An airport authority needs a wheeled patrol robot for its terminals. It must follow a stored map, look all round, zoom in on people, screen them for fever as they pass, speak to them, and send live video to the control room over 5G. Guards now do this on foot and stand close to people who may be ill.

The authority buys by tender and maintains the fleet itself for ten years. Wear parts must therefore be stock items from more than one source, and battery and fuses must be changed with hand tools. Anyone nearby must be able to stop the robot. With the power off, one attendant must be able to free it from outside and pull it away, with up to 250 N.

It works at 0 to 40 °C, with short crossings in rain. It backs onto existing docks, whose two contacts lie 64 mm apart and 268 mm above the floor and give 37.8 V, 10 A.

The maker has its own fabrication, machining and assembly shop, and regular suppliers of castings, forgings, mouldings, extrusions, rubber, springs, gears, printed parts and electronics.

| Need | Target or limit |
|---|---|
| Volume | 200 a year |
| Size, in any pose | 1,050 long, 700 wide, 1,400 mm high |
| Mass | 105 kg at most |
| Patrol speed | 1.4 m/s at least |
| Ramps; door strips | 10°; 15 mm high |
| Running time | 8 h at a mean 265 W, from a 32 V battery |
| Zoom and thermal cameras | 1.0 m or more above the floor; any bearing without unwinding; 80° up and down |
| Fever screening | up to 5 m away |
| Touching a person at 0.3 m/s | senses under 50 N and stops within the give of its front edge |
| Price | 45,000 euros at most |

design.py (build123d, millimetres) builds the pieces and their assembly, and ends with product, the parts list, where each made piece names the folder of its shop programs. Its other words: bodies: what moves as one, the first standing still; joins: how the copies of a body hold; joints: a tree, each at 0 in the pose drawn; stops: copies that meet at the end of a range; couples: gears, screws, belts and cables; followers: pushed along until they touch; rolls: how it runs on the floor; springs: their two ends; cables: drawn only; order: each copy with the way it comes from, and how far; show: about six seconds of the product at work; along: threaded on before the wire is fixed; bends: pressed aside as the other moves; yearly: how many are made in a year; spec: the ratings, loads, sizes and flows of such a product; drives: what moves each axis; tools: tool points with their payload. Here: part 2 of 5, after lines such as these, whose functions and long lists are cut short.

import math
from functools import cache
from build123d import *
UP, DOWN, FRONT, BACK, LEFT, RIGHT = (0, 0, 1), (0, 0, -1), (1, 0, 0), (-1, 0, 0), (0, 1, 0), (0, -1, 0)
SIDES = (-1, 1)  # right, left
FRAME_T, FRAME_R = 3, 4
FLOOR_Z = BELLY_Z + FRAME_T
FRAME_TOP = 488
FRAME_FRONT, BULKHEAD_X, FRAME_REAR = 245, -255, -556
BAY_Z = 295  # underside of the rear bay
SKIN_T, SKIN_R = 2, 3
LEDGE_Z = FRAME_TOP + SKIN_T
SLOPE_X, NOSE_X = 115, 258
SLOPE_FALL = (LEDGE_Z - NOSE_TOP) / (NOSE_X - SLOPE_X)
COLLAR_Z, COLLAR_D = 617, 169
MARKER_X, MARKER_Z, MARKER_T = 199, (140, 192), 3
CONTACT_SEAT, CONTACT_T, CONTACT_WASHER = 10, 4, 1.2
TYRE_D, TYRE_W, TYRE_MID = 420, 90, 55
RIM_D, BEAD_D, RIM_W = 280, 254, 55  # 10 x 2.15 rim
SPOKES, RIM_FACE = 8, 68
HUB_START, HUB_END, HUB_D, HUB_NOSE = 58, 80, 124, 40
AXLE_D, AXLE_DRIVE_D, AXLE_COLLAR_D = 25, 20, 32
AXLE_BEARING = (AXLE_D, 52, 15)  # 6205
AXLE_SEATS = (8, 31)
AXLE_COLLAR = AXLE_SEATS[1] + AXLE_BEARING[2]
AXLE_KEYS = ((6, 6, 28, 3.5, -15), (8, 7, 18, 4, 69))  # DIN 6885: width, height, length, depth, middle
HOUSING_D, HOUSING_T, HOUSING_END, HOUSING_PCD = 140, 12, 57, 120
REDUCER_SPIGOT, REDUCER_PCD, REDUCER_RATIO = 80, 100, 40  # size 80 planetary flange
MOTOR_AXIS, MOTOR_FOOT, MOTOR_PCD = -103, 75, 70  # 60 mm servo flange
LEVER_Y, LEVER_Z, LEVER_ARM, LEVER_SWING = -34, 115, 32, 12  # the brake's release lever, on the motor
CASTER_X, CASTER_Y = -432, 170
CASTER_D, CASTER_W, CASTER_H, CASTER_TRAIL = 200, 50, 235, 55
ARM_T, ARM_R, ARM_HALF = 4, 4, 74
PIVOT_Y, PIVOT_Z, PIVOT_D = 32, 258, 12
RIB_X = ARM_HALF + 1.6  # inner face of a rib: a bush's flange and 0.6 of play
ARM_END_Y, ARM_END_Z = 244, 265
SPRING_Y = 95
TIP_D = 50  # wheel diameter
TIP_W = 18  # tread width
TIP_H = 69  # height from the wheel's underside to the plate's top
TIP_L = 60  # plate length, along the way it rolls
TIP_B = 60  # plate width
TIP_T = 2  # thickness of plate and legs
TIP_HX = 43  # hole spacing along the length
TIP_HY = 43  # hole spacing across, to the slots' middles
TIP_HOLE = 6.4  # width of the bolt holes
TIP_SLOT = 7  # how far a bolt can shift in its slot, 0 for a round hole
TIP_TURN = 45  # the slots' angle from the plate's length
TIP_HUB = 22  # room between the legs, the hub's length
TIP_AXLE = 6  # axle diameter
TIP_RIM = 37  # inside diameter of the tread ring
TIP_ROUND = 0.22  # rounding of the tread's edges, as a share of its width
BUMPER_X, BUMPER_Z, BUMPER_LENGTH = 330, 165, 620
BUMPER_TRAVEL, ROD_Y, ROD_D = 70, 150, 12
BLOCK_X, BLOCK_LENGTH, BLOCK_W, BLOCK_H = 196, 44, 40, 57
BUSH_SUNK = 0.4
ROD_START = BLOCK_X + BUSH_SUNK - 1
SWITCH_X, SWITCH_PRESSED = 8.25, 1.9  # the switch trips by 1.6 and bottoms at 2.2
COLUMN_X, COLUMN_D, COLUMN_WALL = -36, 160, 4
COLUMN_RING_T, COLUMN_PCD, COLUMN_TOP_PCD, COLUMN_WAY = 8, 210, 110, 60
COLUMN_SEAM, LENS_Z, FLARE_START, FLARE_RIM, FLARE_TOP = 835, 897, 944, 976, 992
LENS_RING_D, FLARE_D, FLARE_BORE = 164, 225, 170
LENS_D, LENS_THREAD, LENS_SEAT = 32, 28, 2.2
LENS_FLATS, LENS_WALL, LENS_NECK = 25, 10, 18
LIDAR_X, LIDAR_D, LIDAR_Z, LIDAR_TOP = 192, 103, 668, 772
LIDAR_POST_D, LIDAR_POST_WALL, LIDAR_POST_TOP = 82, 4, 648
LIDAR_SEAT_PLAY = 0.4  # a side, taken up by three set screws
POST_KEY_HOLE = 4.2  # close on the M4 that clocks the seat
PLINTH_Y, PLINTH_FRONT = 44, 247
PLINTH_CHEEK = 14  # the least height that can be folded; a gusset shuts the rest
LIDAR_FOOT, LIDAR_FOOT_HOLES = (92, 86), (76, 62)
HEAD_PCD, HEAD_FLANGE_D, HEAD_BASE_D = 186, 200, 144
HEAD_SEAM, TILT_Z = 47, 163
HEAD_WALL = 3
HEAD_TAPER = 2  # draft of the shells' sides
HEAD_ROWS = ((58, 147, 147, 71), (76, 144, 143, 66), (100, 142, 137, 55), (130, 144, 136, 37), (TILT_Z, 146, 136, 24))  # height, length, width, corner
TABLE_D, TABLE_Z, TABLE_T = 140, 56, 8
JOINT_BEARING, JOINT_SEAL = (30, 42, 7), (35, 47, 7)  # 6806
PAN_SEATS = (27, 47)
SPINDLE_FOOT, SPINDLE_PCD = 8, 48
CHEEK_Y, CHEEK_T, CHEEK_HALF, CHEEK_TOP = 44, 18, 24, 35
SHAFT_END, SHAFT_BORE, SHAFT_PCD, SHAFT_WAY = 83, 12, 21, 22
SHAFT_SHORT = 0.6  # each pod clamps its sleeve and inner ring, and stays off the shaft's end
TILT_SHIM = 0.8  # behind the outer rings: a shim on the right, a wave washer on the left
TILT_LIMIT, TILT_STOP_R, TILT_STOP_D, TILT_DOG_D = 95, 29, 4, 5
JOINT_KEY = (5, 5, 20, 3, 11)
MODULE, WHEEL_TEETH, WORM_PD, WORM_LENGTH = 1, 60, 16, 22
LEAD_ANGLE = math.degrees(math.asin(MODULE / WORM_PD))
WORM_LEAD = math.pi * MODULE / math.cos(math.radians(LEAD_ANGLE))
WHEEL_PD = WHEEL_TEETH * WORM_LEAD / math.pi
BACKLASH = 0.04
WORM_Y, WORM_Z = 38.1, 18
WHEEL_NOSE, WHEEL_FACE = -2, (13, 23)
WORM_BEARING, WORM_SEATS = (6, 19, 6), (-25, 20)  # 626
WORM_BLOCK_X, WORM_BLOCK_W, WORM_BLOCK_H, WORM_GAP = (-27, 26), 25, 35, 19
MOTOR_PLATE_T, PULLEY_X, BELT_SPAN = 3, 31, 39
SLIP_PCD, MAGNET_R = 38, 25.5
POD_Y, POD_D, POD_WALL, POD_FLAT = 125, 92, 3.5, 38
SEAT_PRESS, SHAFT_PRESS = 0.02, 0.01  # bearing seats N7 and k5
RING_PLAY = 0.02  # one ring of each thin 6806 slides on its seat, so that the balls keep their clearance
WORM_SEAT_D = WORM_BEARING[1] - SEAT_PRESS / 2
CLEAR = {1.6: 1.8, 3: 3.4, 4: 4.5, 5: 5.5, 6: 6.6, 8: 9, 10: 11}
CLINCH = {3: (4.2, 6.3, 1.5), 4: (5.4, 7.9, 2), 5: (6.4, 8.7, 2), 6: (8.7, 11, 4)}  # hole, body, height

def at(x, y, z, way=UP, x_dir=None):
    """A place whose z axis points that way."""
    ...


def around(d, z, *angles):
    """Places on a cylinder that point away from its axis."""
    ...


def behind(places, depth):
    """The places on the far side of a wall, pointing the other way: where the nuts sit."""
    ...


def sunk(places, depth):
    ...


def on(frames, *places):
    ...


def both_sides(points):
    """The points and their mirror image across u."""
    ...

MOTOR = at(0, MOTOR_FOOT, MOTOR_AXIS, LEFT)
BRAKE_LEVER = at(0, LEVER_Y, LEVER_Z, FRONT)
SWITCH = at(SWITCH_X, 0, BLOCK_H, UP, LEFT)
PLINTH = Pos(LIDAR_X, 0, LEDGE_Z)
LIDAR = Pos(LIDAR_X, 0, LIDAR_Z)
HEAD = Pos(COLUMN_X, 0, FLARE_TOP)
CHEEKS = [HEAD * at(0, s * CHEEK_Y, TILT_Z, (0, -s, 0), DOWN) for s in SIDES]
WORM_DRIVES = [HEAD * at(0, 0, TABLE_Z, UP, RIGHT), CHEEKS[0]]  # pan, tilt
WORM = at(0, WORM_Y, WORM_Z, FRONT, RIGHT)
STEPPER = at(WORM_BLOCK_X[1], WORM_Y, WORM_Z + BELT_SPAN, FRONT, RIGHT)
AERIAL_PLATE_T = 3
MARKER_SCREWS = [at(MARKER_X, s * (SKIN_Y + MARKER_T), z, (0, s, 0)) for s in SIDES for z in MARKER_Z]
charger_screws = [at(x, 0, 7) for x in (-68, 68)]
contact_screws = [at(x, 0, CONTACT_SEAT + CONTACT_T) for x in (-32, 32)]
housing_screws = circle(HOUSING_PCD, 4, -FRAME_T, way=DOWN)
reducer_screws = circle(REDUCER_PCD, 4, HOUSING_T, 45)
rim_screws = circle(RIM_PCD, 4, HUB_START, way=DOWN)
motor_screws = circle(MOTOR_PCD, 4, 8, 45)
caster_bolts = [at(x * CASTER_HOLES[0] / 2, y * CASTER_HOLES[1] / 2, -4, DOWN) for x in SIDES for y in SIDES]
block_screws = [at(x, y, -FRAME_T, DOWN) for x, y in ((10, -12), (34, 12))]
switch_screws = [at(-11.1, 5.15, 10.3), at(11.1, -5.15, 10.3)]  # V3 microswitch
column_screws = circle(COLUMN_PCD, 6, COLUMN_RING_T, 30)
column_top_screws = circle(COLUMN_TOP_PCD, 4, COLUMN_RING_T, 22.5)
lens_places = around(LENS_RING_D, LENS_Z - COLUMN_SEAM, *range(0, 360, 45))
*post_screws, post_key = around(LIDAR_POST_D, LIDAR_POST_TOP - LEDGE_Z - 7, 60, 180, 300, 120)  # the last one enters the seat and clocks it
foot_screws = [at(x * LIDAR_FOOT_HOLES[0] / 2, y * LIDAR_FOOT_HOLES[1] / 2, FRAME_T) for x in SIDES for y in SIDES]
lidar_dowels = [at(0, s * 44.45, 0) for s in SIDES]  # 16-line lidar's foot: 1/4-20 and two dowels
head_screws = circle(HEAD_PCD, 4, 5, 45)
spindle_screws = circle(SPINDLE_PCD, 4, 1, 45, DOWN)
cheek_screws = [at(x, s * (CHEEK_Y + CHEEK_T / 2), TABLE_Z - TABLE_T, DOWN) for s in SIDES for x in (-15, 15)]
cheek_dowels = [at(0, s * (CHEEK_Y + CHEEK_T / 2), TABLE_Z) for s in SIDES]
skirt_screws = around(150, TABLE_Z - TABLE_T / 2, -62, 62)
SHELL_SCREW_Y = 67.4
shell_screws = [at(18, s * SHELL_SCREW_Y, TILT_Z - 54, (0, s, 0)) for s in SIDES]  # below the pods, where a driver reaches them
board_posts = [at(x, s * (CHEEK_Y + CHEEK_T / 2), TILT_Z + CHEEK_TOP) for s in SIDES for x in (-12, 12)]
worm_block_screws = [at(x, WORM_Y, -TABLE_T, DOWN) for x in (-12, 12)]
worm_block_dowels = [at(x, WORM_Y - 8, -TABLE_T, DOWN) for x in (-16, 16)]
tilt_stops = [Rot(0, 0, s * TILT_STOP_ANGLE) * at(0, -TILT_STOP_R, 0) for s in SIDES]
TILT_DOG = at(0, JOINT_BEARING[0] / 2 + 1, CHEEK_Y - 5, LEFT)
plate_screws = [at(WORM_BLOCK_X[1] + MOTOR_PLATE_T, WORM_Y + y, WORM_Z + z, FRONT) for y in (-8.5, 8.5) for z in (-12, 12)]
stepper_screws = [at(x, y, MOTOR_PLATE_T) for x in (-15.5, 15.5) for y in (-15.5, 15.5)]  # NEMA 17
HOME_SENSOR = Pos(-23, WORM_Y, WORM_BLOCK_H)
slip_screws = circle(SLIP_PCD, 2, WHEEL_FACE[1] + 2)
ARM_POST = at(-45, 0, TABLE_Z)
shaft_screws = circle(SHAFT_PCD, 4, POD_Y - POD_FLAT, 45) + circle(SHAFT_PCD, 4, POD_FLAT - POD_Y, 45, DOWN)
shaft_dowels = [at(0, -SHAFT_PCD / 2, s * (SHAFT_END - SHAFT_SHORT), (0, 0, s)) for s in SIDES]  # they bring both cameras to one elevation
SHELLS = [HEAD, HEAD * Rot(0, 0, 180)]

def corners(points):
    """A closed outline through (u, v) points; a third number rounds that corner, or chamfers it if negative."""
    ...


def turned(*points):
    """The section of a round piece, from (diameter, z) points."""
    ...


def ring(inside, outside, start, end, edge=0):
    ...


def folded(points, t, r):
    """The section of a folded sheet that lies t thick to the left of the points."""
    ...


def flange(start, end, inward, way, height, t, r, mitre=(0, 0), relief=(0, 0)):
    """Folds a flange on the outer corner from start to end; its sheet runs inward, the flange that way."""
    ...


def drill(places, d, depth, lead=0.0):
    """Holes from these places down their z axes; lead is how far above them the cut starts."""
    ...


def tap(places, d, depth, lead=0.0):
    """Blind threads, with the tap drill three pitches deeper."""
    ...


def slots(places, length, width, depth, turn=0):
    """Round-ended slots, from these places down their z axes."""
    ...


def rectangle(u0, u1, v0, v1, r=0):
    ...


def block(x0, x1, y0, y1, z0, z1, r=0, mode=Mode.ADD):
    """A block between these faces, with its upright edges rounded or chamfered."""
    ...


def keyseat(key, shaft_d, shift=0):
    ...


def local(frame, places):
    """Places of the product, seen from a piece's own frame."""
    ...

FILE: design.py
@cache
def make_aerial_plate():  # spreads the rod aerial's leverage over the hatch
    with BuildPart() as plate:
        block(-60, 60, -38, 14, 0, AERIAL_PLATE_T, 12)
        drill([at(0, 0, AERIAL_PLATE_T)], 16.5, AERIAL_PLATE_T)
    return plate.part


@cache
def make_collar_ring():
    with BuildPart() as seal:
        revolve(ring(COLUMN_D - 3.2, COLLAR_D + 2, 0, 8), Axis.Z)
    return seal.part


@cache
def make_side_marker():
    screws = local(MARKER_SCREWS[0], MARKER_SCREWS[:2])
    with BuildPart() as marker:
        extrude(corners([(-30, -16, 5), (30, -16, 5), (30, 14, 10), (0, 96, 4), (-30, 14, 10)]), MARKER_T, dir=DOWN)
        drill(screws, CLEAR[4], MARKER_T)
    return marker.part


@cache
def make_charge_block():
    with BuildPart() as insulator:
        block(-78, 78, -16, 16, 0, 12, 4)
        for screw in contact_screws:
            block(screw.position.X - 24.2, screw.position.X + 24.2, -11.2, 11.2, CONTACT_SEAT, 12, 4, Mode.SUBTRACT)
        drill(contact_screws, 10.2, CONTACT_SEAT + CONTACT_T)  # brass sleeves carry the screws' pull and the current
        drill(charger_screws, CLEAR[4], 7)
        drill(charger_screws, 8, 0, 5)
    return insulator.part


@cache
def make_charge_contact():
    with BuildPart() as contact:
        block(-24, 24, -11, 11, -CONTACT_T, 0, 4)
        CounterSinkHole(CLEAR[5] / 2, 5.6, counter_sink_angle=90)
    return contact.part


# ================================================================ drive wheels


@cache
def make_bearing_housing():
    bore = AXLE_BEARING[1] - SEAT_PRESS
    with BuildPart() as housing:
        revolve(turned((REDUCER_SPIGOT + 0.04, 0, -0.5), (HOUSING_D, 0, -0.5), (HOUSING_D, HOUSING_T, -0.5), (68, HOUSING_T, 2), (68, HOUSING_END, -1), (bore, HOUSING_END, -1),
                       (bore, AXLE_SEATS[0]), (46, AXLE_SEATS[0]), (46, 5.5), (REDUCER_SPIGOT + 0.04, 5.5)), Axis.Z)
        revolve(ring(bore - 1, 55, AXLE_COLLAR, AXLE_COLLAR + 2.15), Axis.Z, mode=Mode.SUBTRACT)  # DIN 472 groove
        drill(housing_screws, 8, FRAME_T + HOUSING_T)
        drill(reducer_screws, CLEAR[6], HOUSING_T)
    return housing.part


AXLE_INNER_END, AXLE_TIP, AXLE_THREAD = -33, 95, (16, 1.5)


@cache
def make_axle():
    drive, seat, hub_seat, neck = AXLE_DRIVE_D - 0.02, AXLE_D + SHAFT_PRESS, AXLE_D - 0.02, HUB_END - 0.5
    with BuildPart() as axle:
        revolve(turned((0, AXLE_INNER_END), (drive, AXLE_INNER_END, -1), (drive, 4.5), (seat, 4.5, -0.5), (seat, AXLE_COLLAR), (AXLE_COLLAR_D, AXLE_COLLAR, -0.3), (AXLE_COLLAR_D, HUB_START, -1),
                       (hub_seat, HUB_START), (hub_seat, neck, -0.5), (AXLE_THREAD[0], neck), (AXLE_THREAD[0], AXLE_TIP, -1), (0, AXLE_TIP)), Axis.Z)
        revolve(ring(23.9, AXLE_D + 1, AXLE_SEATS[0] - 1.3, AXLE_SEATS[0]), Axis.Z, mode=Mode.SUBTRACT)  # DIN 471 groove
        revolve(ring(13.7, AXLE_THREAD[0] + 1, neck, neck + 3), Axis.Z, mode=Mode.SUBTRACT)  # thread relief
        keyseat(AXLE_KEYS[0], AXLE_DRIVE_D)
        keyseat(AXLE_KEYS[1], AXLE_D)
    return axle.part


@cache
def make_axle_spacer():
    with BuildPart() as spacer:
        revolve(ring(46, AXLE_BEARING[1] - 0.1, 0, AXLE_SEATS[1] - AXLE_SEATS[0] - AXLE_BEARING[2], 0.3), Axis.Z)
    return spacer.part


HUB_KEYWAY = AXLE_D / 2 + 3.3


@cache
def make_hub():
    face = RIM_FACE - SKIN_T
    with BuildPart() as hub:
        revolve(turned((AXLE_D, HUB_START, -0.6), (HUB_D, HUB_START, -0.5), (HUB_D, face, -0.5), (HUB_NOSE - 0.05, face), (HUB_NOSE - 0.05, HUB_END, -1), (AXLE_D, HUB_END, -0.6)), Axis.Z)
        block(-AXLE_KEYS[1][0] / 2, AXLE_KEYS[1][0] / 2, 0, HUB_KEYWAY, HUB_START, HUB_END, mode=Mode.SUBTRACT)
        drill(rim_screws, CLEAR[8], face - HUB_START)
    return hub.part


@cache
def make_spoke_guard():
    with BuildPart() as guard:
        revolve(ring(HUB_NOSE + 1.5, BEAD_D - 18, RIM_FACE - SKIN_T, RIM_FACE), Axis.Z)
        drill(rim_screws, CLEAR[8], RIM_FACE - HUB_START)
    return guard.part


CAP_Z, CAP_D = 90, 56


@cache
def make_hub_cap():
    with BuildPart() as cap:
        revolve(turned((36, -8, -0.3), (HUB_NOSE + 0.04, -8, -0.6), (HUB_NOSE + 0.04, 0), (CAP_D, 0, -0.3), (CAP_D, 9, 5), (0, 9), (0, 6.5), (36, 6.5)), Axis.Z)
    return cap.part


@cache
def make_rim():
    near, far, face = TYRE_MID - RIM_W / 2, TYRE_MID + RIM_W / 2, TYRE_MID + RIM_W / 2 + 5.5
    with BuildPart() as rim:
        revolve(turned((RIM_D, near, 1), (RIM_D, near - 5.5, 2), (RIM_D - 20, near - 5.5), (BEAD_D - 15, near + 6), (BEAD_D - 15, RIM_FACE + 4), (RIM_D - 20, face), (RIM_D, face, 2), (RIM_D, far, 1),
                       (BEAD_D, far), (BEAD_D, far - 12), (BEAD_D - 7, far - 16), (BEAD_D - 7, near + 16), (BEAD_D, near + 12), (BEAD_D, near)), Axis.Z)
        revolve(ring(HUB_NOSE, CAP_D - 4, RIM_FACE, CAP_Z), Axis.Z)
        spoke = corners([(23, -4), (60, -3.5, 150), (102, -4, 40), (124, -16), (125, 4), (100, 4.5, 90), (60, 3.5, 150), (23, 4)])
        for k in range(SPOKES):
            extrude(Rot(0, 0, k * 360 / SPOKES) * Pos(0, 0, RIM_FACE) * spoke, 11, dir=UP)
        add([Solid.make_cylinder(6.5, 11, Plane(p.position + (0, 0, RIM_FACE - HUB_START))) for p in rim_screws])
        drill(sunk(rim_screws, RIM_FACE - HUB_START), 8, 11)
        add(Rot(0, 0, 180 / SPOKES) * Solid.make_cylinder(4, 24, Plane((BEAD_D / 2 - 3, 0, RIM_FACE + 5.5), z_dir=(-1, 0, 0.3))))  # tyre valve
    return rim.part


@cache
def make_tyre():
    side = TYRE_W / 2
    half = [(BEAD_D, RIM_W / 2), (RIM_D + 4, RIM_W / 2), (RIM_D + 8, RIM_W / 2 + 7, 3), (345, side + 2, 55), (TYRE_D - 20, side - 4, 14), (TYRE_D, 12, 45)]
    room = [(BEAD_D, RIM_W / 2 - 9), (RIM_D + 10, RIM_W / 2 - 6), (345, side - 5, 25), (TYRE_D - 36, side - 11, 10), (TYRE_D - 22, 10, 20)]
    with BuildPart() as tyre:
        for points, mode in ((half, Mode.ADD), (room, Mode.SUBTRACT)):
            revolve(turned(*((d, TYRE_MID + z, *r) for d, z, *r in both_sides(points))), Axis.Z, mode=mode)
        for z, d in ((-27, 400), (-10, 411), (10, 411), (27, 400)):  # tread grooves
            revolve(ring(d, TYRE_D + 2, TYRE_MID + z - 1.5, TYRE_MID + z + 1.5), Axis.Z, mode=Mode.SUBTRACT)
    return tyre.part


@cache
def make_reducer_case():
    with BuildPart() as case:
        block(-45, 45, -45, 45, -FRAME_T - 12, -FRAME_T, -5)
        revolve(ring(0, REDUCER_SPIGOT, MOTOR_AXIS + 40, 5), Axis.Z)
        block(-40, 40, -40, 40, MOTOR_AXIS - 40, MOTOR_AXIS + 40, -6)
        extrude(MOTOR * rectangle(-30, 30, -30, 30, -3), MOTOR_FOOT - 40, dir=RIGHT)
        revolve(turned((0, 6), (40.4, 6), (40.4, -60.1), (20.4, -60.1), (20.4, MOTOR_AXIS - 13), (0, MOTOR_AXIS - 13)), Axis.Z, mode=Mode.SUBTRACT)
        drill([MOTOR], 24.4, MOTOR_FOOT)
        revolve(MOTOR * ring(0, 32.4, -20.1, -11.9), Axis(MOTOR), mode=Mode.SUBTRACT)  # the input's bearing
        drill([MOTOR], 50, 3.5)
        drill(sunk(reducer_screws, HOUSING_T + FRAME_T), 6, 12)
        drill(on([MOTOR], *sunk(motor_screws, 8)), 4, 10)
    return case.part


@cache
def make_reducer_output():
    with BuildPart() as output:
        revolve(turned((AXLE_DRIVE_D, 4, -0.5), (40, 4, -0.5), (40, -60), (20, -60), (20, MOTOR_AXIS - 12), (0, MOTOR_AXIS - 12), (0, -36), (AXLE_DRIVE_D, -36)), Axis.Z)
        block(-3, 3, 0, AXLE_DRIVE_D / 2 + 2.8, -34, 4, mode=Mode.SUBTRACT)
    return output.part


@cache
def make_reducer_input():
    with BuildPart() as sleeve:
        revolve(turned((0, 11 - MOTOR_FOOT), (14, 11 - MOTOR_FOOT), (24, 17 - MOTOR_FOOT), (24, -20), (32, -20), (32, -12), (24, -12), (24, -5), (14, -5), (14, -32), (0, -32)), Axis.Z)
        block(-2.5, 2.5, 0, 9.3, -31, -5, mode=Mode.SUBTRACT)
    return sleeve.part


@cache
def make_motor_stator():
    with BuildPart() as stator:
        block(-30, 30, -30, 30, 0, 8, -3)
        block(-30, 30, -30, 30, 8, 88, -17)
        revolve(ring(0, 50, -3, 0), Axis.Z)
        block(-10, 10, 30, 38, 66, 84, 2)  # power socket
        revolve(turned((0, -3), (14.4, -3), (14.4, 14), (30.6, 14), (30.6, 80), (12.4, 80), (12.4, 88), (0, 88)), Axis.Z, mode=Mode.SUBTRACT)
        drill(motor_screws, CLEAR[4], 8)
    return stator.part


@cache
def make_motor_brake():
    with BuildPart() as brake:
        block(-30, 30, -30, 30, 88, 122, -17)
        drill([at(0, 0, 122)], 12.4, 34)
        block(-6, 6, LEVER_Y - 4, -30, LEVER_Z - 5, LEVER_Z + 5)  # fork of the release lever
        block(-2.1, 2.1, LEVER_Y - 4, LEVER_Y + 12, LEVER_Z - 6, LEVER_Z + 6, mode=Mode.SUBTRACT)
        add(Solid.make_cylinder(1.5, 8, Plane(BRAKE_LEVER).offset(-4)))
        block(-6, 6, LEVER_Y - LEVER_ARM - 6, -30, 88, 91)  # seat of the cable's sheath
        drill([at(0, LEVER_Y - LEVER_ARM, 91)], 2.5, 3)
    return brake.part


@cache
def make_brake_lever():
    with BuildPart() as lever:
        block(-LEVER_ARM - 4, 10, -3, 3, -2, 2, 2)
        drill([at(0, 0, 2)], 3.1, 4)
    return lever.part


@cache
def make_motor_encoder():
    with BuildPart() as encoder:
        revolve(turned((12.4, 122), (58, 122), (58, 148, 4), (0, 148), (0, 140), (12.4, 140)), Axis.Z)
        block(-8, 8, 26, 36, 127, 141, 2)  # signal socket
    return encoder.part


@cache
def make_motor_rotor():
    with BuildPart() as rotor:
        revolve(turned((0, -30), (14, -30, -0.5), (14, 15), (30, 15), (30, 79), (12, 79), (12, 138), (0, 138)), Axis.Z)
        block(-2.5, 2.5, 0, 9, -28, -8)  # key
    return rotor.part


# ================================================================ casters


@cache
def make_caster_arm():
    top = PIVOT_Z + 15
    with BuildPart() as arm:
        section = folded([(-ARM_HALF, top), (-ARM_HALF, CASTER_H), (ARM_HALF, CASTER_H), (ARM_HALF, top)], ARM_T, ARM_R)
        extrude(Plane.XZ * section, ARM_END_Y, dir=LEFT)
        side = [(PIVOT_Y - 18, CASTER_H), (ARM_END_Y, CASTER_H), (ARM_END_Y, ARM_END_Z, 5), (PIVOT_Y - 18, top, 12)]
        extrude(Plane.YZ * corners(side), ARM_HALF, both=True, mode=Mode.INTERSECT)
        drill([at(ARM_HALF, PIVOT_Y, PIVOT_Z, FRONT)], 14, 2 * ARM_HALF)
        drill(on([Pos(0, CASTER_Y, CASTER_H)], *caster_bolts), CLEAR[10], 4 + ARM_T)
        slots([at(0, SPRING_Y - 1.5, CASTER_H + ARM_T)], 15, 11, ARM_T, 90)
    return arm.part


PIN_GRIP = 2 * (RIB_X + FRAME_T) + 1


@cache
def make_pivot_pin():
    d, half = PIVOT_D - 0.05, PIN_GRIP / 2
    with BuildPart() as pin:
        revolve(turned(*both_sides([(0, half + 4), (d, half + 4, -0.8)])), Axis.Z)
        for s in SIDES:
            revolve(ring(11.5, 13, s * half, s * (half + 1.1)), Axis.Z, mode=Mode.SUBTRACT)  # DIN 471 groove
    return pin.part


CASTER_SPRING = (4, 30, 5, 64.5, BAY_Z - CASTER_H - ARM_T - 2)  # wire, outside, active coils, free and fitted length
BUMPER_SPRING = (1.2, 21, 8, 115, BUMPER_X - FRAME_FRONT)


def coil(spring):
    with BuildPart() as tube:
        revolve(ring(spring[1] - 2 * spring[0], spring[1], 0, spring[4]), Axis.Z)
    return tube.part


@cache
def make_caster_spring():
    return coil(CASTER_SPRING)


@cache
def make_spring_guide():
    outside, inside = CASTER_SPRING[1], CASTER_SPRING[1] - 2 * CASTER_SPRING[0] - 0.6
    with BuildPart() as guide:
        revolve(turned((10.2, 0), (outside, 0), (outside, 2), (inside, 2), (inside, 32, -1.5), (10.2, 32, -0.5)), Axis.Z)
    return guide.part


@cache
def make_arm_bolt():  # ISO 7379
    length = BAY_Z - CASTER_H
    with BuildPart() as bolt:
        revolve(turned((0, -13), (8, -13, -0.6), (8, 0), (10, 0), (10, length), (16, length), (16, length + 7, -0.7), (0, length + 7)), Axis.Z)
        socket(length + 7, 5, 4.2)
    return bolt.part


@cache
def make_caster_plate():
    with BuildPart() as plate:
        block(-70, 70, -55, 55, -4, 0, 10)
        revolve(turned((0, -4), (62, -4), (79, -10.3), (14, -10.3), (14, -22.2), (21, -22.2), (14, -26), (0, -26)), Axis.Z)  # upper race and king pin
        drill(caster_bolts, 11, 4)
    return plate.part


CASTER_AXLE = at(-CASTER_TRAIL, 0, CASTER_D / 2 - CASTER_H, LEFT)


@cache
def make_caster_fork():
    x, z = -CASTER_TRAIL, CASTER_D / 2 - CASTER_H
    with BuildPart() as fork:
        extrude(Plane.YZ * folded([(33.5, z - 20), (33.5, -18), (-33.5, -18), (-33.5, z - 20)], 4, 6), 80, both=True)
        extrude(Plane.XZ * corners([(43, -18), (43, -34, 20), (x + 5, z - 19, 16), (x - 24, z - 12, 14), (-43, -18)]), 40, both=True, mode=Mode.INTERSECT)
        revolve(turned((0, -18), (86, -18), (79, -10.5), (0, -10.5)), Axis.Z)  # lower race
        drill([at(0, 0, -10)], 14.2, 13)
        add(Solid.make_cylinder(6, 84, Plane(CASTER_AXLE).offset(-42)))
        for s in SIDES:  # head and nut of the axle bolt
            extrude(at(x, s * 33.5, z, (0, s, 0)) * hexagon(19), 7.5)
    return fork.part


def plain_wheel(d, width, hub, axle):
    half = [(axle + 0.2, hub / 2), (2.2 * axle, hub / 2), (2.2 * axle, 0.2 * width), (0.66 * d, 0.2 * width), (0.66 * d, 0.47 * width), (0.76 * d, 0.47 * width), (0.76 * d, width / 2), (d, width / 2, 0.28 * width)]
    with BuildPart() as wheel:
        revolve(turned(*both_sides(half)), Axis.Z)
    return wheel.part


def make_tip_bracket():
    z = TIP_D / 2 - TIP_H
    with BuildPart() as bracket:
        with Locations((0, 0, -TIP_T / 2)):
            Box(TIP_L, TIP_B, TIP_T)
        fillet(bracket.edges().filter_by(Axis.Z), TIP_L * 0.08)
        with BuildSketch():
            for s, t in [(-1, -1), (-1, 1), (1, -1), (1, 1)]:
                with Locations((s * TIP_HX / 2, t * TIP_HY / 2)):
                    RectangleRounded(TIP_HOLE + TIP_SLOT, TIP_HOLE, TIP_HOLE * 0.499, rotation=s * t * TIP_TURN)
        extrude(amount=-TIP_T, mode=Mode.SUBTRACT)
        for s in (-1, 1):  # the legs taper from the plate to the axle
            with BuildSketch(Plane.XZ.offset(s * (TIP_HUB + TIP_T) / 2)):
                with Locations((0, -TIP_T / 2)):
                    Rectangle(TIP_L * 0.56, TIP_T)
                with Locations((0, z)):
                    Circle(TIP_AXLE * 1.3)
                make_hull()
            extrude(amount=TIP_T / 2, both=True)
            with BuildSketch(Plane.XZ.offset(s * (TIP_HUB / 2 + TIP_T + TIP_AXLE * 0.3))):  # bolt head and nut
                with Locations((0, z)):
                    RegularPolygon(TIP_AXLE * 0.8, 6, major_radius=False)
            extrude(amount=TIP_AXLE * 0.3, both=True)
        with Locations(Location((0, 0, z), (90, 0, 0))):
            Cylinder(TIP_AXLE / 2, TIP_HUB + 2 * TIP_T)
    return bracket.part


def make_tip_wheel():
    with BuildPart() as wheel:
        with Locations(Location((0, 0, TIP_D / 2 - TIP_H), (90, 0, 0))):
            Cylinder(TIP_D / 2, TIP_W)
            fillet(wheel.edges().filter_by(GeomType.CIRCLE), TIP_W * TIP_ROUND)
            Cylinder(TIP_RIM / 2, TIP_W, mode=Mode.SUBTRACT)
            Cylinder(TIP_RIM / 2, TIP_W * 0.4)  # the wheel's web, set in from the tread
            Cylinder(TIP_AXLE * 1.15, TIP_HUB - 0.4)
            Cylinder(TIP_AXLE / 2 + 0.1, TIP_HUB, mode=Mode.SUBTRACT)
    return wheel.part


# ================================================================ bumper

CHANNEL_SECTION = both_sides([(0, 17, 1), (27, 17, 1), (27, 10), (24.5, 10), (24.5, 14.5), (3, 14.5)])
EDGE_SECTION = both_sides([(41, 15, 11), (27, 15), (27, 10), (24.5, 10), (24.5, 14.5), (20.5, 14.5)])
EDGE_HOLLOW = both_sides([(38, 12, 8), (30, 12), (30, 7), (24, 7)])
channel_screws = [at(3, 0, s * ROD_Y, FRONT) for s in SIDES]


@cache
def make_bumper_channel():
    with BuildPart() as channel:
        extrude(corners(CHANNEL_SECTION), BUMPER_LENGTH / 2, both=True)
        drill(channel_screws, 12, 3)  # for the rubber bushes
    return channel.part


@cache
def make_bumper_edge():
    with BuildPart() as edge:
        extrude(corners(EDGE_SECTION), BUMPER_LENGTH / 2, both=True)
        extrude(corners(EDGE_HOLLOW), BUMPER_LENGTH / 2, both=True, mode=Mode.SUBTRACT)
    return edge.part


ROD_SHOULDER, ROD_NECK, ROD_LENGTH = (x - ROD_START for x in (FRAME_FRONT + BUMPER_TRAVEL, BUMPER_X - 2, BUMPER_X + 5))


@cache
def make_bumper_rod():
    with BuildPart() as rod:
        revolve(turned((0, 0), (ROD_D - 0.06, 0, -0.6), (ROD_D - 0.06, ROD_SHOULDER), (17, ROD_SHOULDER, -0.3), (17, ROD_NECK, -0.3), (8, ROD_NECK), (8, ROD_LENGTH, -0.3), (0, ROD_LENGTH)), Axis.Z)
        tap([at(0, 0, ROD_LENGTH)], 5, 12.5)
        tap([at(0, 0, 0, DOWN)], 6, 12)
    return rod.part


@cache
def make_bumper_block():
    with BuildPart() as guide:
        block(0, BLOCK_LENGTH, -BLOCK_W / 2, BLOCK_W / 2, 0, BLOCK_H)
        drill([at(0, 0, BUMPER_Z - FLOOR_Z, BACK)], 14, BLOCK_LENGTH)
        drill([at(0, 0, BUMPER_Z - FLOOR_Z, BACK)], 21, BUSH_SUNK)
        tap(sunk(block_screws, FRAME_T), 5, 11)
        tap(on([SWITCH], *sunk(switch_screws, 10.3)), 3, 7.5)
    return guide.part


@cache
def make_bumper_flag():
    with BuildPart() as flag:
        revolve(ring(CLEAR[6], 52, -FRAME_T, 0), Axis.Z)
    return flag.part


@cache
def make_bumper_spring():
    return coil(BUMPER_SPRING)


@cache
def make_switch_body():  # V3 microswitch
    with BuildPart() as body:
        block(-13.9, 13.9, -7.95, 7.95, 0, 10.3, 2)
        for x in (-8, 0, 8):
            block(x - 0.25, x + 0.25, -15, -7.9, 2.75, 7.55)
        block(4.8, 7.8, 4.2, 8, 3, 7.3, mode=Mode.SUBTRACT)
        drill(switch_screws, 3.1, 10.3)
    return body.part


@cache
def make_switch_plunger():
    with BuildPart() as plunger:
        block(4.9, 7.7, 6.4 - SWITCH_PRESSED, 10.75 - SWITCH_PRESSED, 3.1, 7.2, 0.6)
    return plunger.part


# ================================================================ column and lidar

COLUMN_LENGTH = COLUMN_SEAM - FRAME_TOP - 2 * COLUMN_RING_T


@cache
def make_column_flange():
    with BuildPart() as plate:
        revolve(ring(COLUMN_D - 30, COLUMN_PCD + 26, 0, COLUMN_RING_T), Axis.Z)
        block(98.5, 130, -80, 80, 0, COLUMN_RING_T, mode=Mode.SUBTRACT)
        block(-130, -101, -80, 80, 0, COLUMN_RING_T, mode=Mode.SUBTRACT)
        for s in SIDES:
            extrude(corners([(98.5, s * 60), (130, s * 60), (130, s * 130), (66, s * 130)]), COLUMN_RING_T, mode=Mode.SUBTRACT)
        drill(column_screws, 8, COLUMN_RING_T)
    return plate.part


@cache
def make_column_tube():
    with BuildPart() as tube:
        revolve(ring(COLUMN_D - 2 * COLUMN_WALL, COLUMN_D, 0, COLUMN_LENGTH), Axis.Z)
    return tube.part


@cache
def make_column_lid():
    with BuildPart() as lid:
        revolve(ring(COLUMN_WAY, COLUMN_D, -COLUMN_RING_T, 0), Axis.Z)
        drill(column_top_screws, 6, 2 * COLUMN_RING_T)
    return lid.part


FLARE_T, COLUMN_HEAD_BORE = 12, LENS_RING_D - 14
COLUMN_HEAD_ROOM = [(d, z - COLUMN_SEAM, *r) for d, z, *r in ((FLARE_BORE, FLARE_TOP - FLARE_T), (FLARE_D - 13, FLARE_TOP - FLARE_T, 2), (COLUMN_HEAD_BORE, FLARE_START + 3, 12), (COLUMN_HEAD_BORE, COLUMN_SEAM + COLUMN_RING_T, 5))]


@cache
def lens_hole():
    """A barrel's hole: round, with two upright flats."""
    with BuildSketch() as hole:
        Circle(LENS_THREAD / 2 + 0.25)
        Rectangle(LENS_FLATS + 0.1, LENS_D, mode=Mode.INTERSECT)
        fillet(hole.vertices(), 4)
    return hole.face()


def lens_pads():
    """Flats cast inside the wall, for the barrels' nuts."""
    return [Solid.extrude(p * rectangle(-22, 22, -22, 22), Plane(p).z_dir * 4) for p in sunk(lens_places, LENS_WALL)]


@cache
def make_column_head():
    cone, rim, top = (z - COLUMN_SEAM for z in (FLARE_START, FLARE_RIM, FLARE_TOP))
    hole = lens_hole()
    with BuildPart() as head:
        revolve(turned((COLUMN_WAY - 10, -3, -0.5), (COLUMN_WAY - 0.4, -3, -0.5), (COLUMN_WAY - 0.4, 0), (LENS_RING_D, 0, -1.5), (LENS_RING_D, cone, 12), (FLARE_D, rim, 5), (FLARE_D, top, 4),
                       (FLARE_BORE, top, -0.5), *COLUMN_HEAD_ROOM, (COLUMN_WAY - 10, COLUMN_RING_T)), Axis.Z)
        add(lens_pads())
        drill(lens_places, LENS_D + 0.5, LENS_SEAT)
        for place in lens_places:
            extrude(place * hole, LENS_WALL, dir=-Plane(place).z_dir, mode=Mode.SUBTRACT)
        drill(column_top_screws, CLEAR[6], COLUMN_RING_T)
        drill([p * Pos(0, 0, top - 5) for p in head_screws], 6, FLARE_T + 0.5)
    return head.part


def lens_barrel(recess):
    with BuildPart() as barrel:
        revolve(turned((0, -36), (LENS_FLATS - 1, -36, -1), (LENS_FLATS - 1, -LENS_NECK), (LENS_THREAD, -LENS_NECK, -0.8), (LENS_THREAD, -LENS_SEAT), (LENS_D, -LENS_SEAT), (LENS_D, -0.6, -0.6), *recess), Axis.Z)
        for s in SIDES:
            block(s * LENS_FLATS / 2, s * LENS_D, -LENS_D, LENS_D, -LENS_NECK, -LENS_SEAT, mode=Mode.SUBTRACT)
    return barrel.part


@cache
def make_ring_camera():
    return lens_barrel([(22, -0.6), (14, -4), (0, -2)])


@cache
def make_ring_lamp():
    return lens_barrel([(24, -0.6), (14, -4), (0, -4)])


@cache
def make_ring_lamp_lens():
    with BuildPart() as lens:
        revolve(turned((0, -4), (9, -4), (9, -0.5, 3), (0, -0.5)), Axis.Z)
    return lens.part

@cache
def make_lidar_plinth():
    bend, fall = SKIN_R + SKIN_T, SLOPE_FALL
    crest, front = SLOPE_X - LIDAR_X, PLINTH_FRONT - LIDAR_X
    with BuildPart() as plinth:
        block(crest + SKIN_T / fall, front - bend, bend - PLINTH_Y, PLINTH_Y - bend, -SKIN_T, 0)
        flange((front, 1 + bend - PLINTH_Y, 0), (front, PLINTH_Y - bend - 1, 0), BACK, DOWN, (front - SKIN_T - crest) * fall, SKIN_T, SKIN_R)
        for s in SIDES:
            start, end = crest + PLINTH_CHEEK / fall, front - bend - 1
            flange((start, s * PLINTH_Y, 0), (end, s * PLINTH_Y, 0), (0, -s, 0), DOWN, 120, SKIN_T, SKIN_R)
            cheek = [(crest + 3, -bend - 0.1), (start, -bend - 0.1), (start, -PLINTH_CHEEK), (end, (crest - end) * fall), (end, -120), (crest + 3, -120)]
            extrude(Plane.XZ.offset(-s * (PLINTH_Y - 1)) * corners(cheek), 2, both=True, mode=Mode.SUBTRACT)
            extrude(Plane.YZ.offset(front) * rectangle(*sorted((s * (PLINTH_Y - bend - 2), s * PLINTH_Y)), (crest + SKIN_T - front) * fall, -bend - 1), SKIN_T, dir=BACK)  # closes the corner
        drill([at(0, 0, 0)], 54, SKIN_T)
        drill(foot_screws, CLINCH[4][0], FRAME_T + SKIN_T)
        slots([at(front, 0, (crest + SKIN_T - front) * fall, FRONT)], 16, 8, SKIN_T)  # drain
    return plinth.part


@cache
def make_plinth_gusset():
    thin, thick = SKIN_T / SLOPE_FALL, PLINTH_CHEEK / SLOPE_FALL
    with BuildPart() as gusset:
        extrude(corners([(thin, 0), (thin, -SKIN_T), (thick, -PLINTH_CHEEK), (thick, 0)]), FRAME_T / 2, both=True)
    return gusset.part


@cache
def make_lidar_foot():
    x, y = (size / 2 for size in LIDAR_FOOT)
    with BuildPart() as foot:
        block(-x, x, -y, y, 0, FRAME_T, 8)
        drill([at(0, 0, FRAME_T)], 66, FRAME_T)
        drill(foot_screws, CLEAR[4], FRAME_T)
    return foot.part


@cache
def make_lidar_post():
    with BuildPart() as post:
        revolve(ring(LIDAR_POST_D - 2 * LIDAR_POST_WALL, LIDAR_POST_D, FRAME_T, LIDAR_POST_TOP - LEDGE_Z), Axis.Z)
        drill(post_screws, 4, 2 * LIDAR_POST_WALL)
        drill([post_key], POST_KEY_HOLE, 2 * LIDAR_POST_WALL)
    return post.part


LIDAR_WAY = at(-20, 0, 0)
SEAT_KEY = local(LIDAR, sunk([PLINTH * post_key], LIDAR_POST_WALL))


@cache
def make_lidar_seat():
    low, spigot = LIDAR_POST_TOP - LIDAR_Z, LIDAR_POST_D - 2 * (LIDAR_POST_WALL + LIDAR_SEAT_PLAY)
    with BuildPart() as seat:
        revolve(turned((7, -8), (64, -8, 2), (64, low - 13, -0.5), (spigot, low - 13, -0.8), (spigot, low), (LIDAR_POST_D, low), (LIDAR_D - 3, -9), (LIDAR_D - 3, 0, -0.5), (7, 0)), Axis.Z)
        drill([LIDAR_WAY], 14, 8)
        drill(SEAT_KEY, 4, 6)
        drill(lidar_dowels, 4, 5)
    return seat.part


LIDAR_BANDS = (0, 19, 70, LIDAR_TOP - LIDAR_Z)


@cache
def make_lidar_base():
    with BuildPart() as base:
        revolve(turned((0, 0), (LIDAR_D, 0, 2), (LIDAR_D, LIDAR_BANDS[1]), (0, LIDAR_BANDS[1])), Axis.Z)
        drill([at(0, 0, 0, DOWN)], 6.35, 10)
        drill(behind(lidar_dowels, 0), 4.1, 5.5)
    return base.part


@cache
def make_lidar_window():
    with BuildPart() as window:
        revolve(ring(LIDAR_D - 7, LIDAR_D - 1, *LIDAR_BANDS[1:3]), Axis.Z)
        revolve(turned((0, LIDAR_BANDS[2] - 2), (LIDAR_D - 4, LIDAR_BANDS[2] - 2), (LIDAR_D - 4, LIDAR_BANDS[2]), (76, LIDAR_BANDS[2]), (76, LIDAR_BANDS[3], -0.5), (0, LIDAR_BANDS[3])), Axis.Z)
    return window.part


@cache
def make_lidar_cap():
    with BuildPart() as cap:
        revolve(turned((76, LIDAR_BANDS[2]), (LIDAR_D + 2, LIDAR_BANDS[2], 1), (LIDAR_D + 2, LIDAR_BANDS[3], 5), (76, LIDAR_BANDS[3])), Axis.Z)
    return cap.part


# ================================================================ head


HEAD_DRAIN = around(HEAD_BASE_D, SPINDLE_FOOT + 2.2, 180)  # lets out the rain that passes the shells' skirt


@cache
def make_head_base():
    spigot = FLARE_BORE - 0.2
    with BuildPart() as base:
        revolve(turned((24.05, 1, -0.5), (spigot - 10, 1), (spigot - 10, -3), (spigot, -3, -0.5), (spigot, 0), (HEAD_FLANGE_D, 0), (HEAD_FLANGE_D, 5, -1), (HEAD_BASE_D, 5, 3), (HEAD_BASE_D, HEAD_SEAM - 1.5, -0.5),
                       (HEAD_BASE_D - 8, HEAD_SEAM - 1.5, -0.5), (HEAD_BASE_D - 8, SPINDLE_FOOT, 3), (24.05, SPINDLE_FOOT, -0.5)), Axis.Z)
        drill(head_screws, CLEAR[6], 5)
        drill(spindle_screws, CLEAR[5], SPINDLE_FOOT)
        drill(HEAD_DRAIN, 4, 8)
    return base.part


SPINDLE_TOP, SPINDLE_BORE = TABLE_Z + WHEEL_FACE[1] - 0.5, 16.5


@cache
def make_pan_spindle():
    foot, seat, seal = SPINDLE_FOOT, JOINT_BEARING[0] - RING_PLAY, JOINT_SEAL[0]
    with BuildPart() as spindle:
        revolve(turned((SPINDLE_BORE, foot - 4, -0.5), (24, foot - 4, -0.5), (24, foot), (60, foot, -0.5), (60, foot + 7, -0.5), (seal, foot + 7), (seal, PAN_SEATS[0], -0.6), (seat, PAN_SEATS[0]),
                       (seat, SPINDLE_TOP, -0.6), (SPINDLE_BORE, SPINDLE_TOP, -0.5)), Axis.Z)
        drill(spindle_screws, 5, foot + 6)
        keyseat(JOINT_KEY, JOINT_BEARING[0], TABLE_Z)
    return spindle.part


TABLE_HUB = 16


@cache
def make_turntable():
    seat, seal, under, shoulder = JOINT_BEARING[1] - SEAT_PRESS, JOINT_SEAL[1], TABLE_Z - TABLE_T, TABLE_Z + WHEEL_NOSE
    with BuildPart() as table:
        revolve(turned((seal, TABLE_HUB, -0.8), (58, TABLE_HUB, -0.5), (58, under, 1.5), (TABLE_D, under, -0.5), (TABLE_D, TABLE_Z, -0.5), (39, TABLE_Z), (39, shoulder), (seat, shoulder),
                       (seat, TABLE_HUB + 7.5, -0.5), (seal, TABLE_HUB + 7.5)), Axis.Z)
        revolve(ring(seat - 1, 44.5, PAN_SEATS[0] - 1.4, PAN_SEATS[0]), Axis.Z, mode=Mode.SUBTRACT)  # for the retaining ring
        drill(cheek_screws, CLEAR[5], TABLE_T)
        drill(local(HEAD, on(WORM_DRIVES[:1], *worm_block_screws)), CLEAR[4], TABLE_T)
        drill(local(HEAD, on(WORM_DRIVES[:1], *worm_block_dowels)), 3, TABLE_T)
        drill(cheek_dowels, 4, 5.5)
        drill([ARM_POST], 3, TABLE_T)
        tap(sunk(local(HEAD, on(SHELLS, *skirt_screws)), 5), 3, 6.5)
    return table.part


@cache
def make_pan_spacer():
    with BuildPart() as spacer:
        revolve(ring(38.4, JOINT_BEARING[1] - 0.1, 0, PAN_SEATS[1] - PAN_SEATS[0] - JOINT_BEARING[2], 0.3), Axis.Z)
    return spacer.part


# The cheek's frame: x runs down to the turntable, z inward from its inner face.
CHEEK_OUTLINE = [(TILT_Z - TABLE_Z, -CHEEK_HALF), (TILT_Z - TABLE_Z, CHEEK_HALF), (46, CHEEK_HALF, 8), (24, 47, 6), (-20, 47, 8), (-CHEEK_TOP, 26, 8), (-CHEEK_TOP, -26, 8), (-24, -35, 8), (20, -35, 10), (40, -CHEEK_HALF, 10)]
CHEEK_WINDOW = (50, 86, -12, 12, 6)


def in_cheek(places):
    """Those of the head's places that lie at the right cheek, in its frame."""
    return [p for p in local(CHEEKS[0], places) if p.position.Z < 0]


cheek_foot = in_cheek(on([HEAD], *sunk(cheek_screws, TABLE_T)))
cheek_pin = in_cheek(on([HEAD], *behind(cheek_dowels, 0)))
cheek_crown = in_cheek(on([HEAD], *board_posts))
cheek_face = in_cheek(on(SHELLS, *sunk(shell_screws, SHELL_SCREW_Y - CHEEK_Y - CHEEK_T)))
CHEEK_BORE, CHEEK_SHOULDER, CHEEK_SEAT = JOINT_BEARING[1] + RING_PLAY, WHEEL_NOSE + TILT_SHIM, WHEEL_NOSE - JOINT_BEARING[2] - 1


@cache
def make_cheek():
    with BuildPart() as cheek:
        extrude(corners(CHEEK_OUTLINE), CHEEK_T, dir=DOWN)
        extrude(rectangle(*CHEEK_WINDOW), CHEEK_T, dir=DOWN, mode=Mode.SUBTRACT)
        revolve(turned((0, 0), (39, 0), (39, CHEEK_SHOULDER), (CHEEK_BORE, CHEEK_SHOULDER), (CHEEK_BORE, CHEEK_SEAT, -0.4), (JOINT_SEAL[1], CHEEK_SEAT), (JOINT_SEAL[1], -CHEEK_T + 0.4),
                       (JOINT_SEAL[1] + 0.8, -CHEEK_T), (0, -CHEEK_T)), Axis.Z, mode=Mode.SUBTRACT)
        drill(worm_block_screws, CLEAR[4], TABLE_T)
        drill(worm_block_screws, 8, 0, CHEEK_T)
        drill(worm_block_dowels, 3, TABLE_T, CHEEK_T)
        drill(tilt_stops, TILT_STOP_D, 7)
        tap(cheek_foot, 5, 11)
        drill(cheek_pin, 4, 7)
        tap(cheek_crown, 3, 6.5)
        tap(cheek_face, 3, 7.5)
    return cheek.part


WHEEL_SHOULDER, LEFT_SEAT = WHEEL_FACE[1] - CHEEK_Y, CHEEK_Y - WHEEL_NOSE
SHAFT_WAY_PLACE = at(0, -JOINT_BEARING[0] / 2 - 1, SHAFT_WAY, RIGHT)


@cache
def make_tilt_shaft():
    seat, collar, end = JOINT_BEARING[0] + SHAFT_PRESS, JOINT_BEARING[0] + 2, SHAFT_END - SHAFT_SHORT
    with BuildPart() as shaft:
        revolve(turned((SHAFT_BORE, -end, -0.5), (seat, -end, -0.6), (seat, WHEEL_SHOULDER), (collar, WHEEL_SHOULDER), (collar, LEFT_SEAT), (seat, LEFT_SEAT), (seat, end, -0.6), (SHAFT_BORE, end, -0.5)), Axis.Z)
        keyseat(JOINT_KEY, JOINT_BEARING[0], -CHEEK_Y)
        drill([SHAFT_WAY_PLACE], SHAFT_BORE - 1, seat / 2 + 1)
        drill([TILT_DOG], TILT_DOG_D, collar / 2)
        tap(sunk(shaft_screws, POD_Y - POD_FLAT - end), 4, 10)
        drill(shaft_dowels, 3, 7)
    return shaft.part


SLEEVE_LENGTH = SHAFT_END - LEFT_SEAT - JOINT_BEARING[2]
SLEEVE_GROOVE = (32.8, 0.8)  # for an O-ring 30 x 1 against the pod


@cache
def make_tilt_sleeve():
    bore, floor = JOINT_BEARING[0] + 0.05, SLEEVE_LENGTH - SLEEVE_GROOVE[1]
    with BuildPart() as sleeve:
        revolve(turned((bore, 0, -0.6), (JOINT_SEAL[0], 0, -0.6), (JOINT_SEAL[0], SLEEVE_LENGTH, -0.3), (SLEEVE_GROOVE[0], SLEEVE_LENGTH), (SLEEVE_GROOVE[0], floor), (bore, floor)), Axis.Z)
    return sleeve.part


@cache
def head_form(wall=0):
    """The head's body: a round neck that flows into a barrel about the tilt axis."""

    def half(length, width, r):
        x, y = length / 2 - wall, width / 2 - wall
        return corners(both_sides([(x, y - x * math.tan(math.radians(HEAD_TAPER)), r - wall), (0, y)]))

    with BuildPart() as form:
        loft([Pos(0, 0, z) * half(*size) for z, *size in HEAD_ROWS])
        revolve(Pos(0, 0, TILT_Z) * half(*HEAD_ROWS[-1][1:]), Axis((0, 0, TILT_Z), RIGHT), 90)
    return form.part


SHELL_GAP, SKIRT_D = 0.5, 150
SEAM_TAPE, CHEEK_FOAM = 1.5, (47.5, 55, 0, 3)


@cache
def shell_outside():
    with BuildPart() as body:
        revolve(turned((0, HEAD_SEAM), (TABLE_D, HEAD_SEAM), (SKIRT_D, HEAD_SEAM + 1.5), (SKIRT_D, 59, 1), (TABLE_D - 4, 64), (0, 64)), Axis.Z)
        split(bisect_by=Plane.YZ)
        add(head_form())
    return body.part


@cache
def shell_inside():
    with BuildPart() as room:
        revolve(turned((0, HEAD_SEAM), (TABLE_D, HEAD_SEAM), (TABLE_D, 62), (0, 62)), Axis.Z)
        split(bisect_by=Plane.YZ)
        add(head_form(HEAD_WALL))
    return room.part


@cache
def make_head_shell():
    with BuildPart() as shell:
        add(shell_outside())
        add(shell_inside(), mode=Mode.SUBTRACT)
        split(bisect_by=Plane.YZ.offset(SHELL_GAP))
        drill([at(0, 80, TILT_Z, LEFT)], JOINT_SEAL[0] + 2, 160)
        drill(skirt_screws + shell_screws, CLEAR[3], 5.5, 1)
    return shell.part


def seam_tape(points):
    """A strip of foam in the seam between the shells, from (y, z) points on their outside."""
    with BuildPart() as tape:
        extrude(Plane.YZ * folded(points, HEAD_WALL, HEAD_ROWS[-1][3] - HEAD_WALL), SEAM_TAPE / 2, both=True)
    return tape.part


@cache
def make_crown_tape():
    _, length, width, _ = HEAD_ROWS[-1]
    side = [(width / 2 - r * math.tan(math.radians(HEAD_TAPER)), TILT_Z + r) for r in (CHEEK_FOAM[1] / 2, length / 2)]
    return seam_tape([*side, *((-y, z) for y, z in side[::-1])])


@cache
def make_neck_tape():
    rows = [(width / 2, z) for z, _, width, _ in HEAD_ROWS[:3]]
    return seam_tape([(rows[0][0], HEAD_SEAM + 1), *rows, (HEAD_ROWS[-1][2] / 2, TILT_Z - CHEEK_FOAM[1] / 2)])


# ================================================================ worm drive


@cache
def make_worm_block():
    rear, front = WORM_BLOCK_X
    with BuildPart() as holder:
        block(rear, front, WORM_Y - WORM_BLOCK_W / 2, WORM_Y + WORM_BLOCK_W / 2, 0, WORM_BLOCK_H)
        block(-WORM_GAP, WORM_GAP, 0, 2 * WORM_Y, 7.5, WORM_BLOCK_H, mode=Mode.SUBTRACT)
        drill([WORM * Pos(0, 0, front)], WORM_SEAT_D, front - WORM_SEATS[0])
        drill([WORM * Pos(0, 0, front)], 16, front - rear)
        drill(worm_block_screws, 4, TABLE_T + 7.5)
        drill(worm_block_dowels, 3, TABLE_T + 7.5)
        drill(plate_screws, 3, MOTOR_PLATE_T + 5.7)
        drill(plate_screws, 2.5, MOTOR_PLATE_T + 6.5)
        tap([HOME_SENSOR], 3, 4.5)
    return holder.part


@cache
def make_motor_plate():
    half = WORM_BLOCK_W / 2
    with BuildPart() as plate:
        outline = [(u, v - BELT_SPAN, r) for u, v, r in ((half, 1 - WORM_Z, 2), (half, 12, 3), (21, 18, 3), (21, BELT_SPAN + 21, 4), (-21, BELT_SPAN + 21, 4), (-21, 18, 3), (-half, 12, 3), (-half, 1 - WORM_Z, 2))]
        extrude(corners([(u, -v, r) for u, v, r in outline]), MOTOR_PLATE_T)
        drill([at(0, 0, MOTOR_PLATE_T)], 22.3, MOTOR_PLATE_T)  # NEMA 17 pilot
        drill(local(STEPPER, [WORM * Pos(0, 0, WORM_BLOCK_X[1] + MOTOR_PLATE_T)]), 15, MOTOR_PLATE_T)
        drill(stepper_screws, CLEAR[3], MOTOR_PLATE_T)
        slots(local(STEPPER, plate_screws), 5, CLEAR[3], MOTOR_PLATE_T, 90)  # the belt is tensioned in these
    return plate.part


WORM_ROOT, WORM_OD, WORM_END = WORM_PD - 2.5 * MODULE, WORM_PD + 2 * MODULE, PULLEY_X + 15
WORM_GROOVE_TIP = WORM_LEAD / 2 + BACKLASH - 2.5 * MODULE * math.tan(math.radians(20))


@cache
def make_worm_blank():
    seat, half, (far, near) = WORM_BEARING[0] + SHAFT_PRESS / 2, WORM_LENGTH / 2, WORM_SEATS
    with BuildPart() as blank:
        revolve(Rot(0, 0, 77) * turned((0, far), (seat, far, -0.4), (seat, far + WORM_BEARING[2]), (9, far + WORM_BEARING[2]), (9, -half), (WORM_OD, -half, -1.5), (WORM_OD, half, -1.5), (9, half), (9, near),
                                       (seat, near), (seat, near + 7), (4.97, near + 7), (4.97, WORM_END, -0.4), (0, WORM_END)), Axis.Z)
    return blank.part


@cache
def make_worm():
    mouth = WORM_GROOVE_TIP / 2 + 2.45 * MODULE * math.tan(math.radians(20))
    groove = turned((WORM_ROOT, -WORM_GROOVE_TIP / 2), (WORM_OD + 0.4, -mouth), (WORM_OD + 0.4, mouth), (WORM_ROOT, WORM_GROOVE_TIP / 2))
    turn = Solid.sweep(groove, Edge.make_helix(WORM_LEAD, WORM_LEAD, WORM_PD / 2), is_frenet=True)
    with BuildPart() as worm:
        add(make_worm_blank())
        for k in range(-4, 4):
            add(Pos(0, 0, k * WORM_LEAD) * turn, mode=Mode.SUBTRACT)
        block(2, 3, -3, 3, PULLEY_X, PULLEY_X + 6, mode=Mode.SUBTRACT)  # flat for the set screw
    return worm.part


WHEEL_HUB_D, WHEEL_KEYWAY = 46, JOINT_BEARING[0] / 2 + 2.3
WHEEL_SET_SCREW = around(WHEEL_HUB_D, 7, 180)[0]
WHEEL_MAGNET = Rot(0, 0, 240) * at(MAGNET_R, 0, WHEEL_FACE[1])  # comes under the home sensor at one end of the tilt range


def wheel_teeth():
    """The wheel's section: involute teeth, one of them on +x."""
    pitch, angle = WHEEL_PD / 2, math.atan(math.tan(math.radians(20)) / math.cos(math.radians(LEAD_ANGLE)))
    base, radii = pitch * math.cos(angle), (pitch - 1.25 * MODULE, pitch, pitch + MODULE)
    half = [(WORM_LEAD / 2 - BACKLASH) / WHEEL_PD + math.tan(angle) - angle - math.tan(a := math.acos(base / r)) + a for r in radii]
    edges, step = [], 2 * math.pi / WHEEL_TEETH
    for k in range(WHEEL_TEETH):
        rise, fall, following = ([Vector(r * math.cos(n * step + s * h), r * math.sin(n * step + s * h)) for r, h in zip(radii, half)] for n, s in ((k, -1), (k, 1), (k + 1, -1)))
        edges += [Edge.make_three_point_arc(*rise), Edge.make_line(rise[2], fall[2]), Edge.make_three_point_arc(*fall[::-1]), Edge.make_line(fall[0], following[0])]
    return Face(Wire(edges))


def wheel_body(rim_d):
    low, top = WHEEL_FACE
    bore = JOINT_BEARING[0] + 0.04
    return turned((bore, WHEEL_NOSE, -0.4), (37, WHEEL_NOSE, -0.3), (37, 1), (WHEEL_HUB_D, 1, -0.5), (WHEEL_HUB_D, low), (rim_d, low), (rim_d, top), (bore, top, -0.4))


@cache
def make_wheel_blank():
    with BuildPart() as blank:
        revolve(wheel_body(WHEEL_PD + 2 * MODULE), Axis.Z)
    return blank.part


@cache
def make_worm_wheel():
    low, top = WHEEL_FACE
    twist = math.degrees((top - low) * math.tan(math.radians(LEAD_ANGLE)) / WHEEL_PD)
    with BuildPart() as wheel:
        add(Solid.make_loft([(Pos(0, 0, z) * Rot(0, 0, turn) * wheel_teeth()).outer_wire() for z, turn in ((low, -twist), (top, twist))], ruled=True))
        drill([at(0, 0, top)], WHEEL_HUB_D, top - low)
        revolve(wheel_body(WHEEL_HUB_D + 2), Axis.Z)
        block(-JOINT_KEY[0] / 2, JOINT_KEY[0] / 2, 0, WHEEL_KEYWAY, WHEEL_NOSE, top, mode=Mode.SUBTRACT)
        drill([WHEEL_SET_SCREW], 4, 10)
        tap(sunk(slip_screws, 2), 3, 6.5)
        drill([WHEEL_MAGNET], 4, 2)
    return wheel.part


@cache
def make_stepper_case():  # NEMA 17
    with BuildPart() as case:
        block(-21.15, 21.15, -21.15, 21.15, -8, 0, -3)
        block(-21.15, 21.15, -21.15, 21.15, -25, -8, -5.5)
        block(-21.15, 21.15, -21.15, 21.15, -34, -25, -3)
        revolve(ring(0, 22, 0, 2), Axis.Z)
        revolve(turned((0, 2), (5.2, 2), (5.2, -8), (22.4, -8), (22.4, -26), (0, -26)), Axis.Z, mode=Mode.SUBTRACT)
        drill(sunk(stepper_screws, MOTOR_PLATE_T), 3, 4.5)
    return case.part
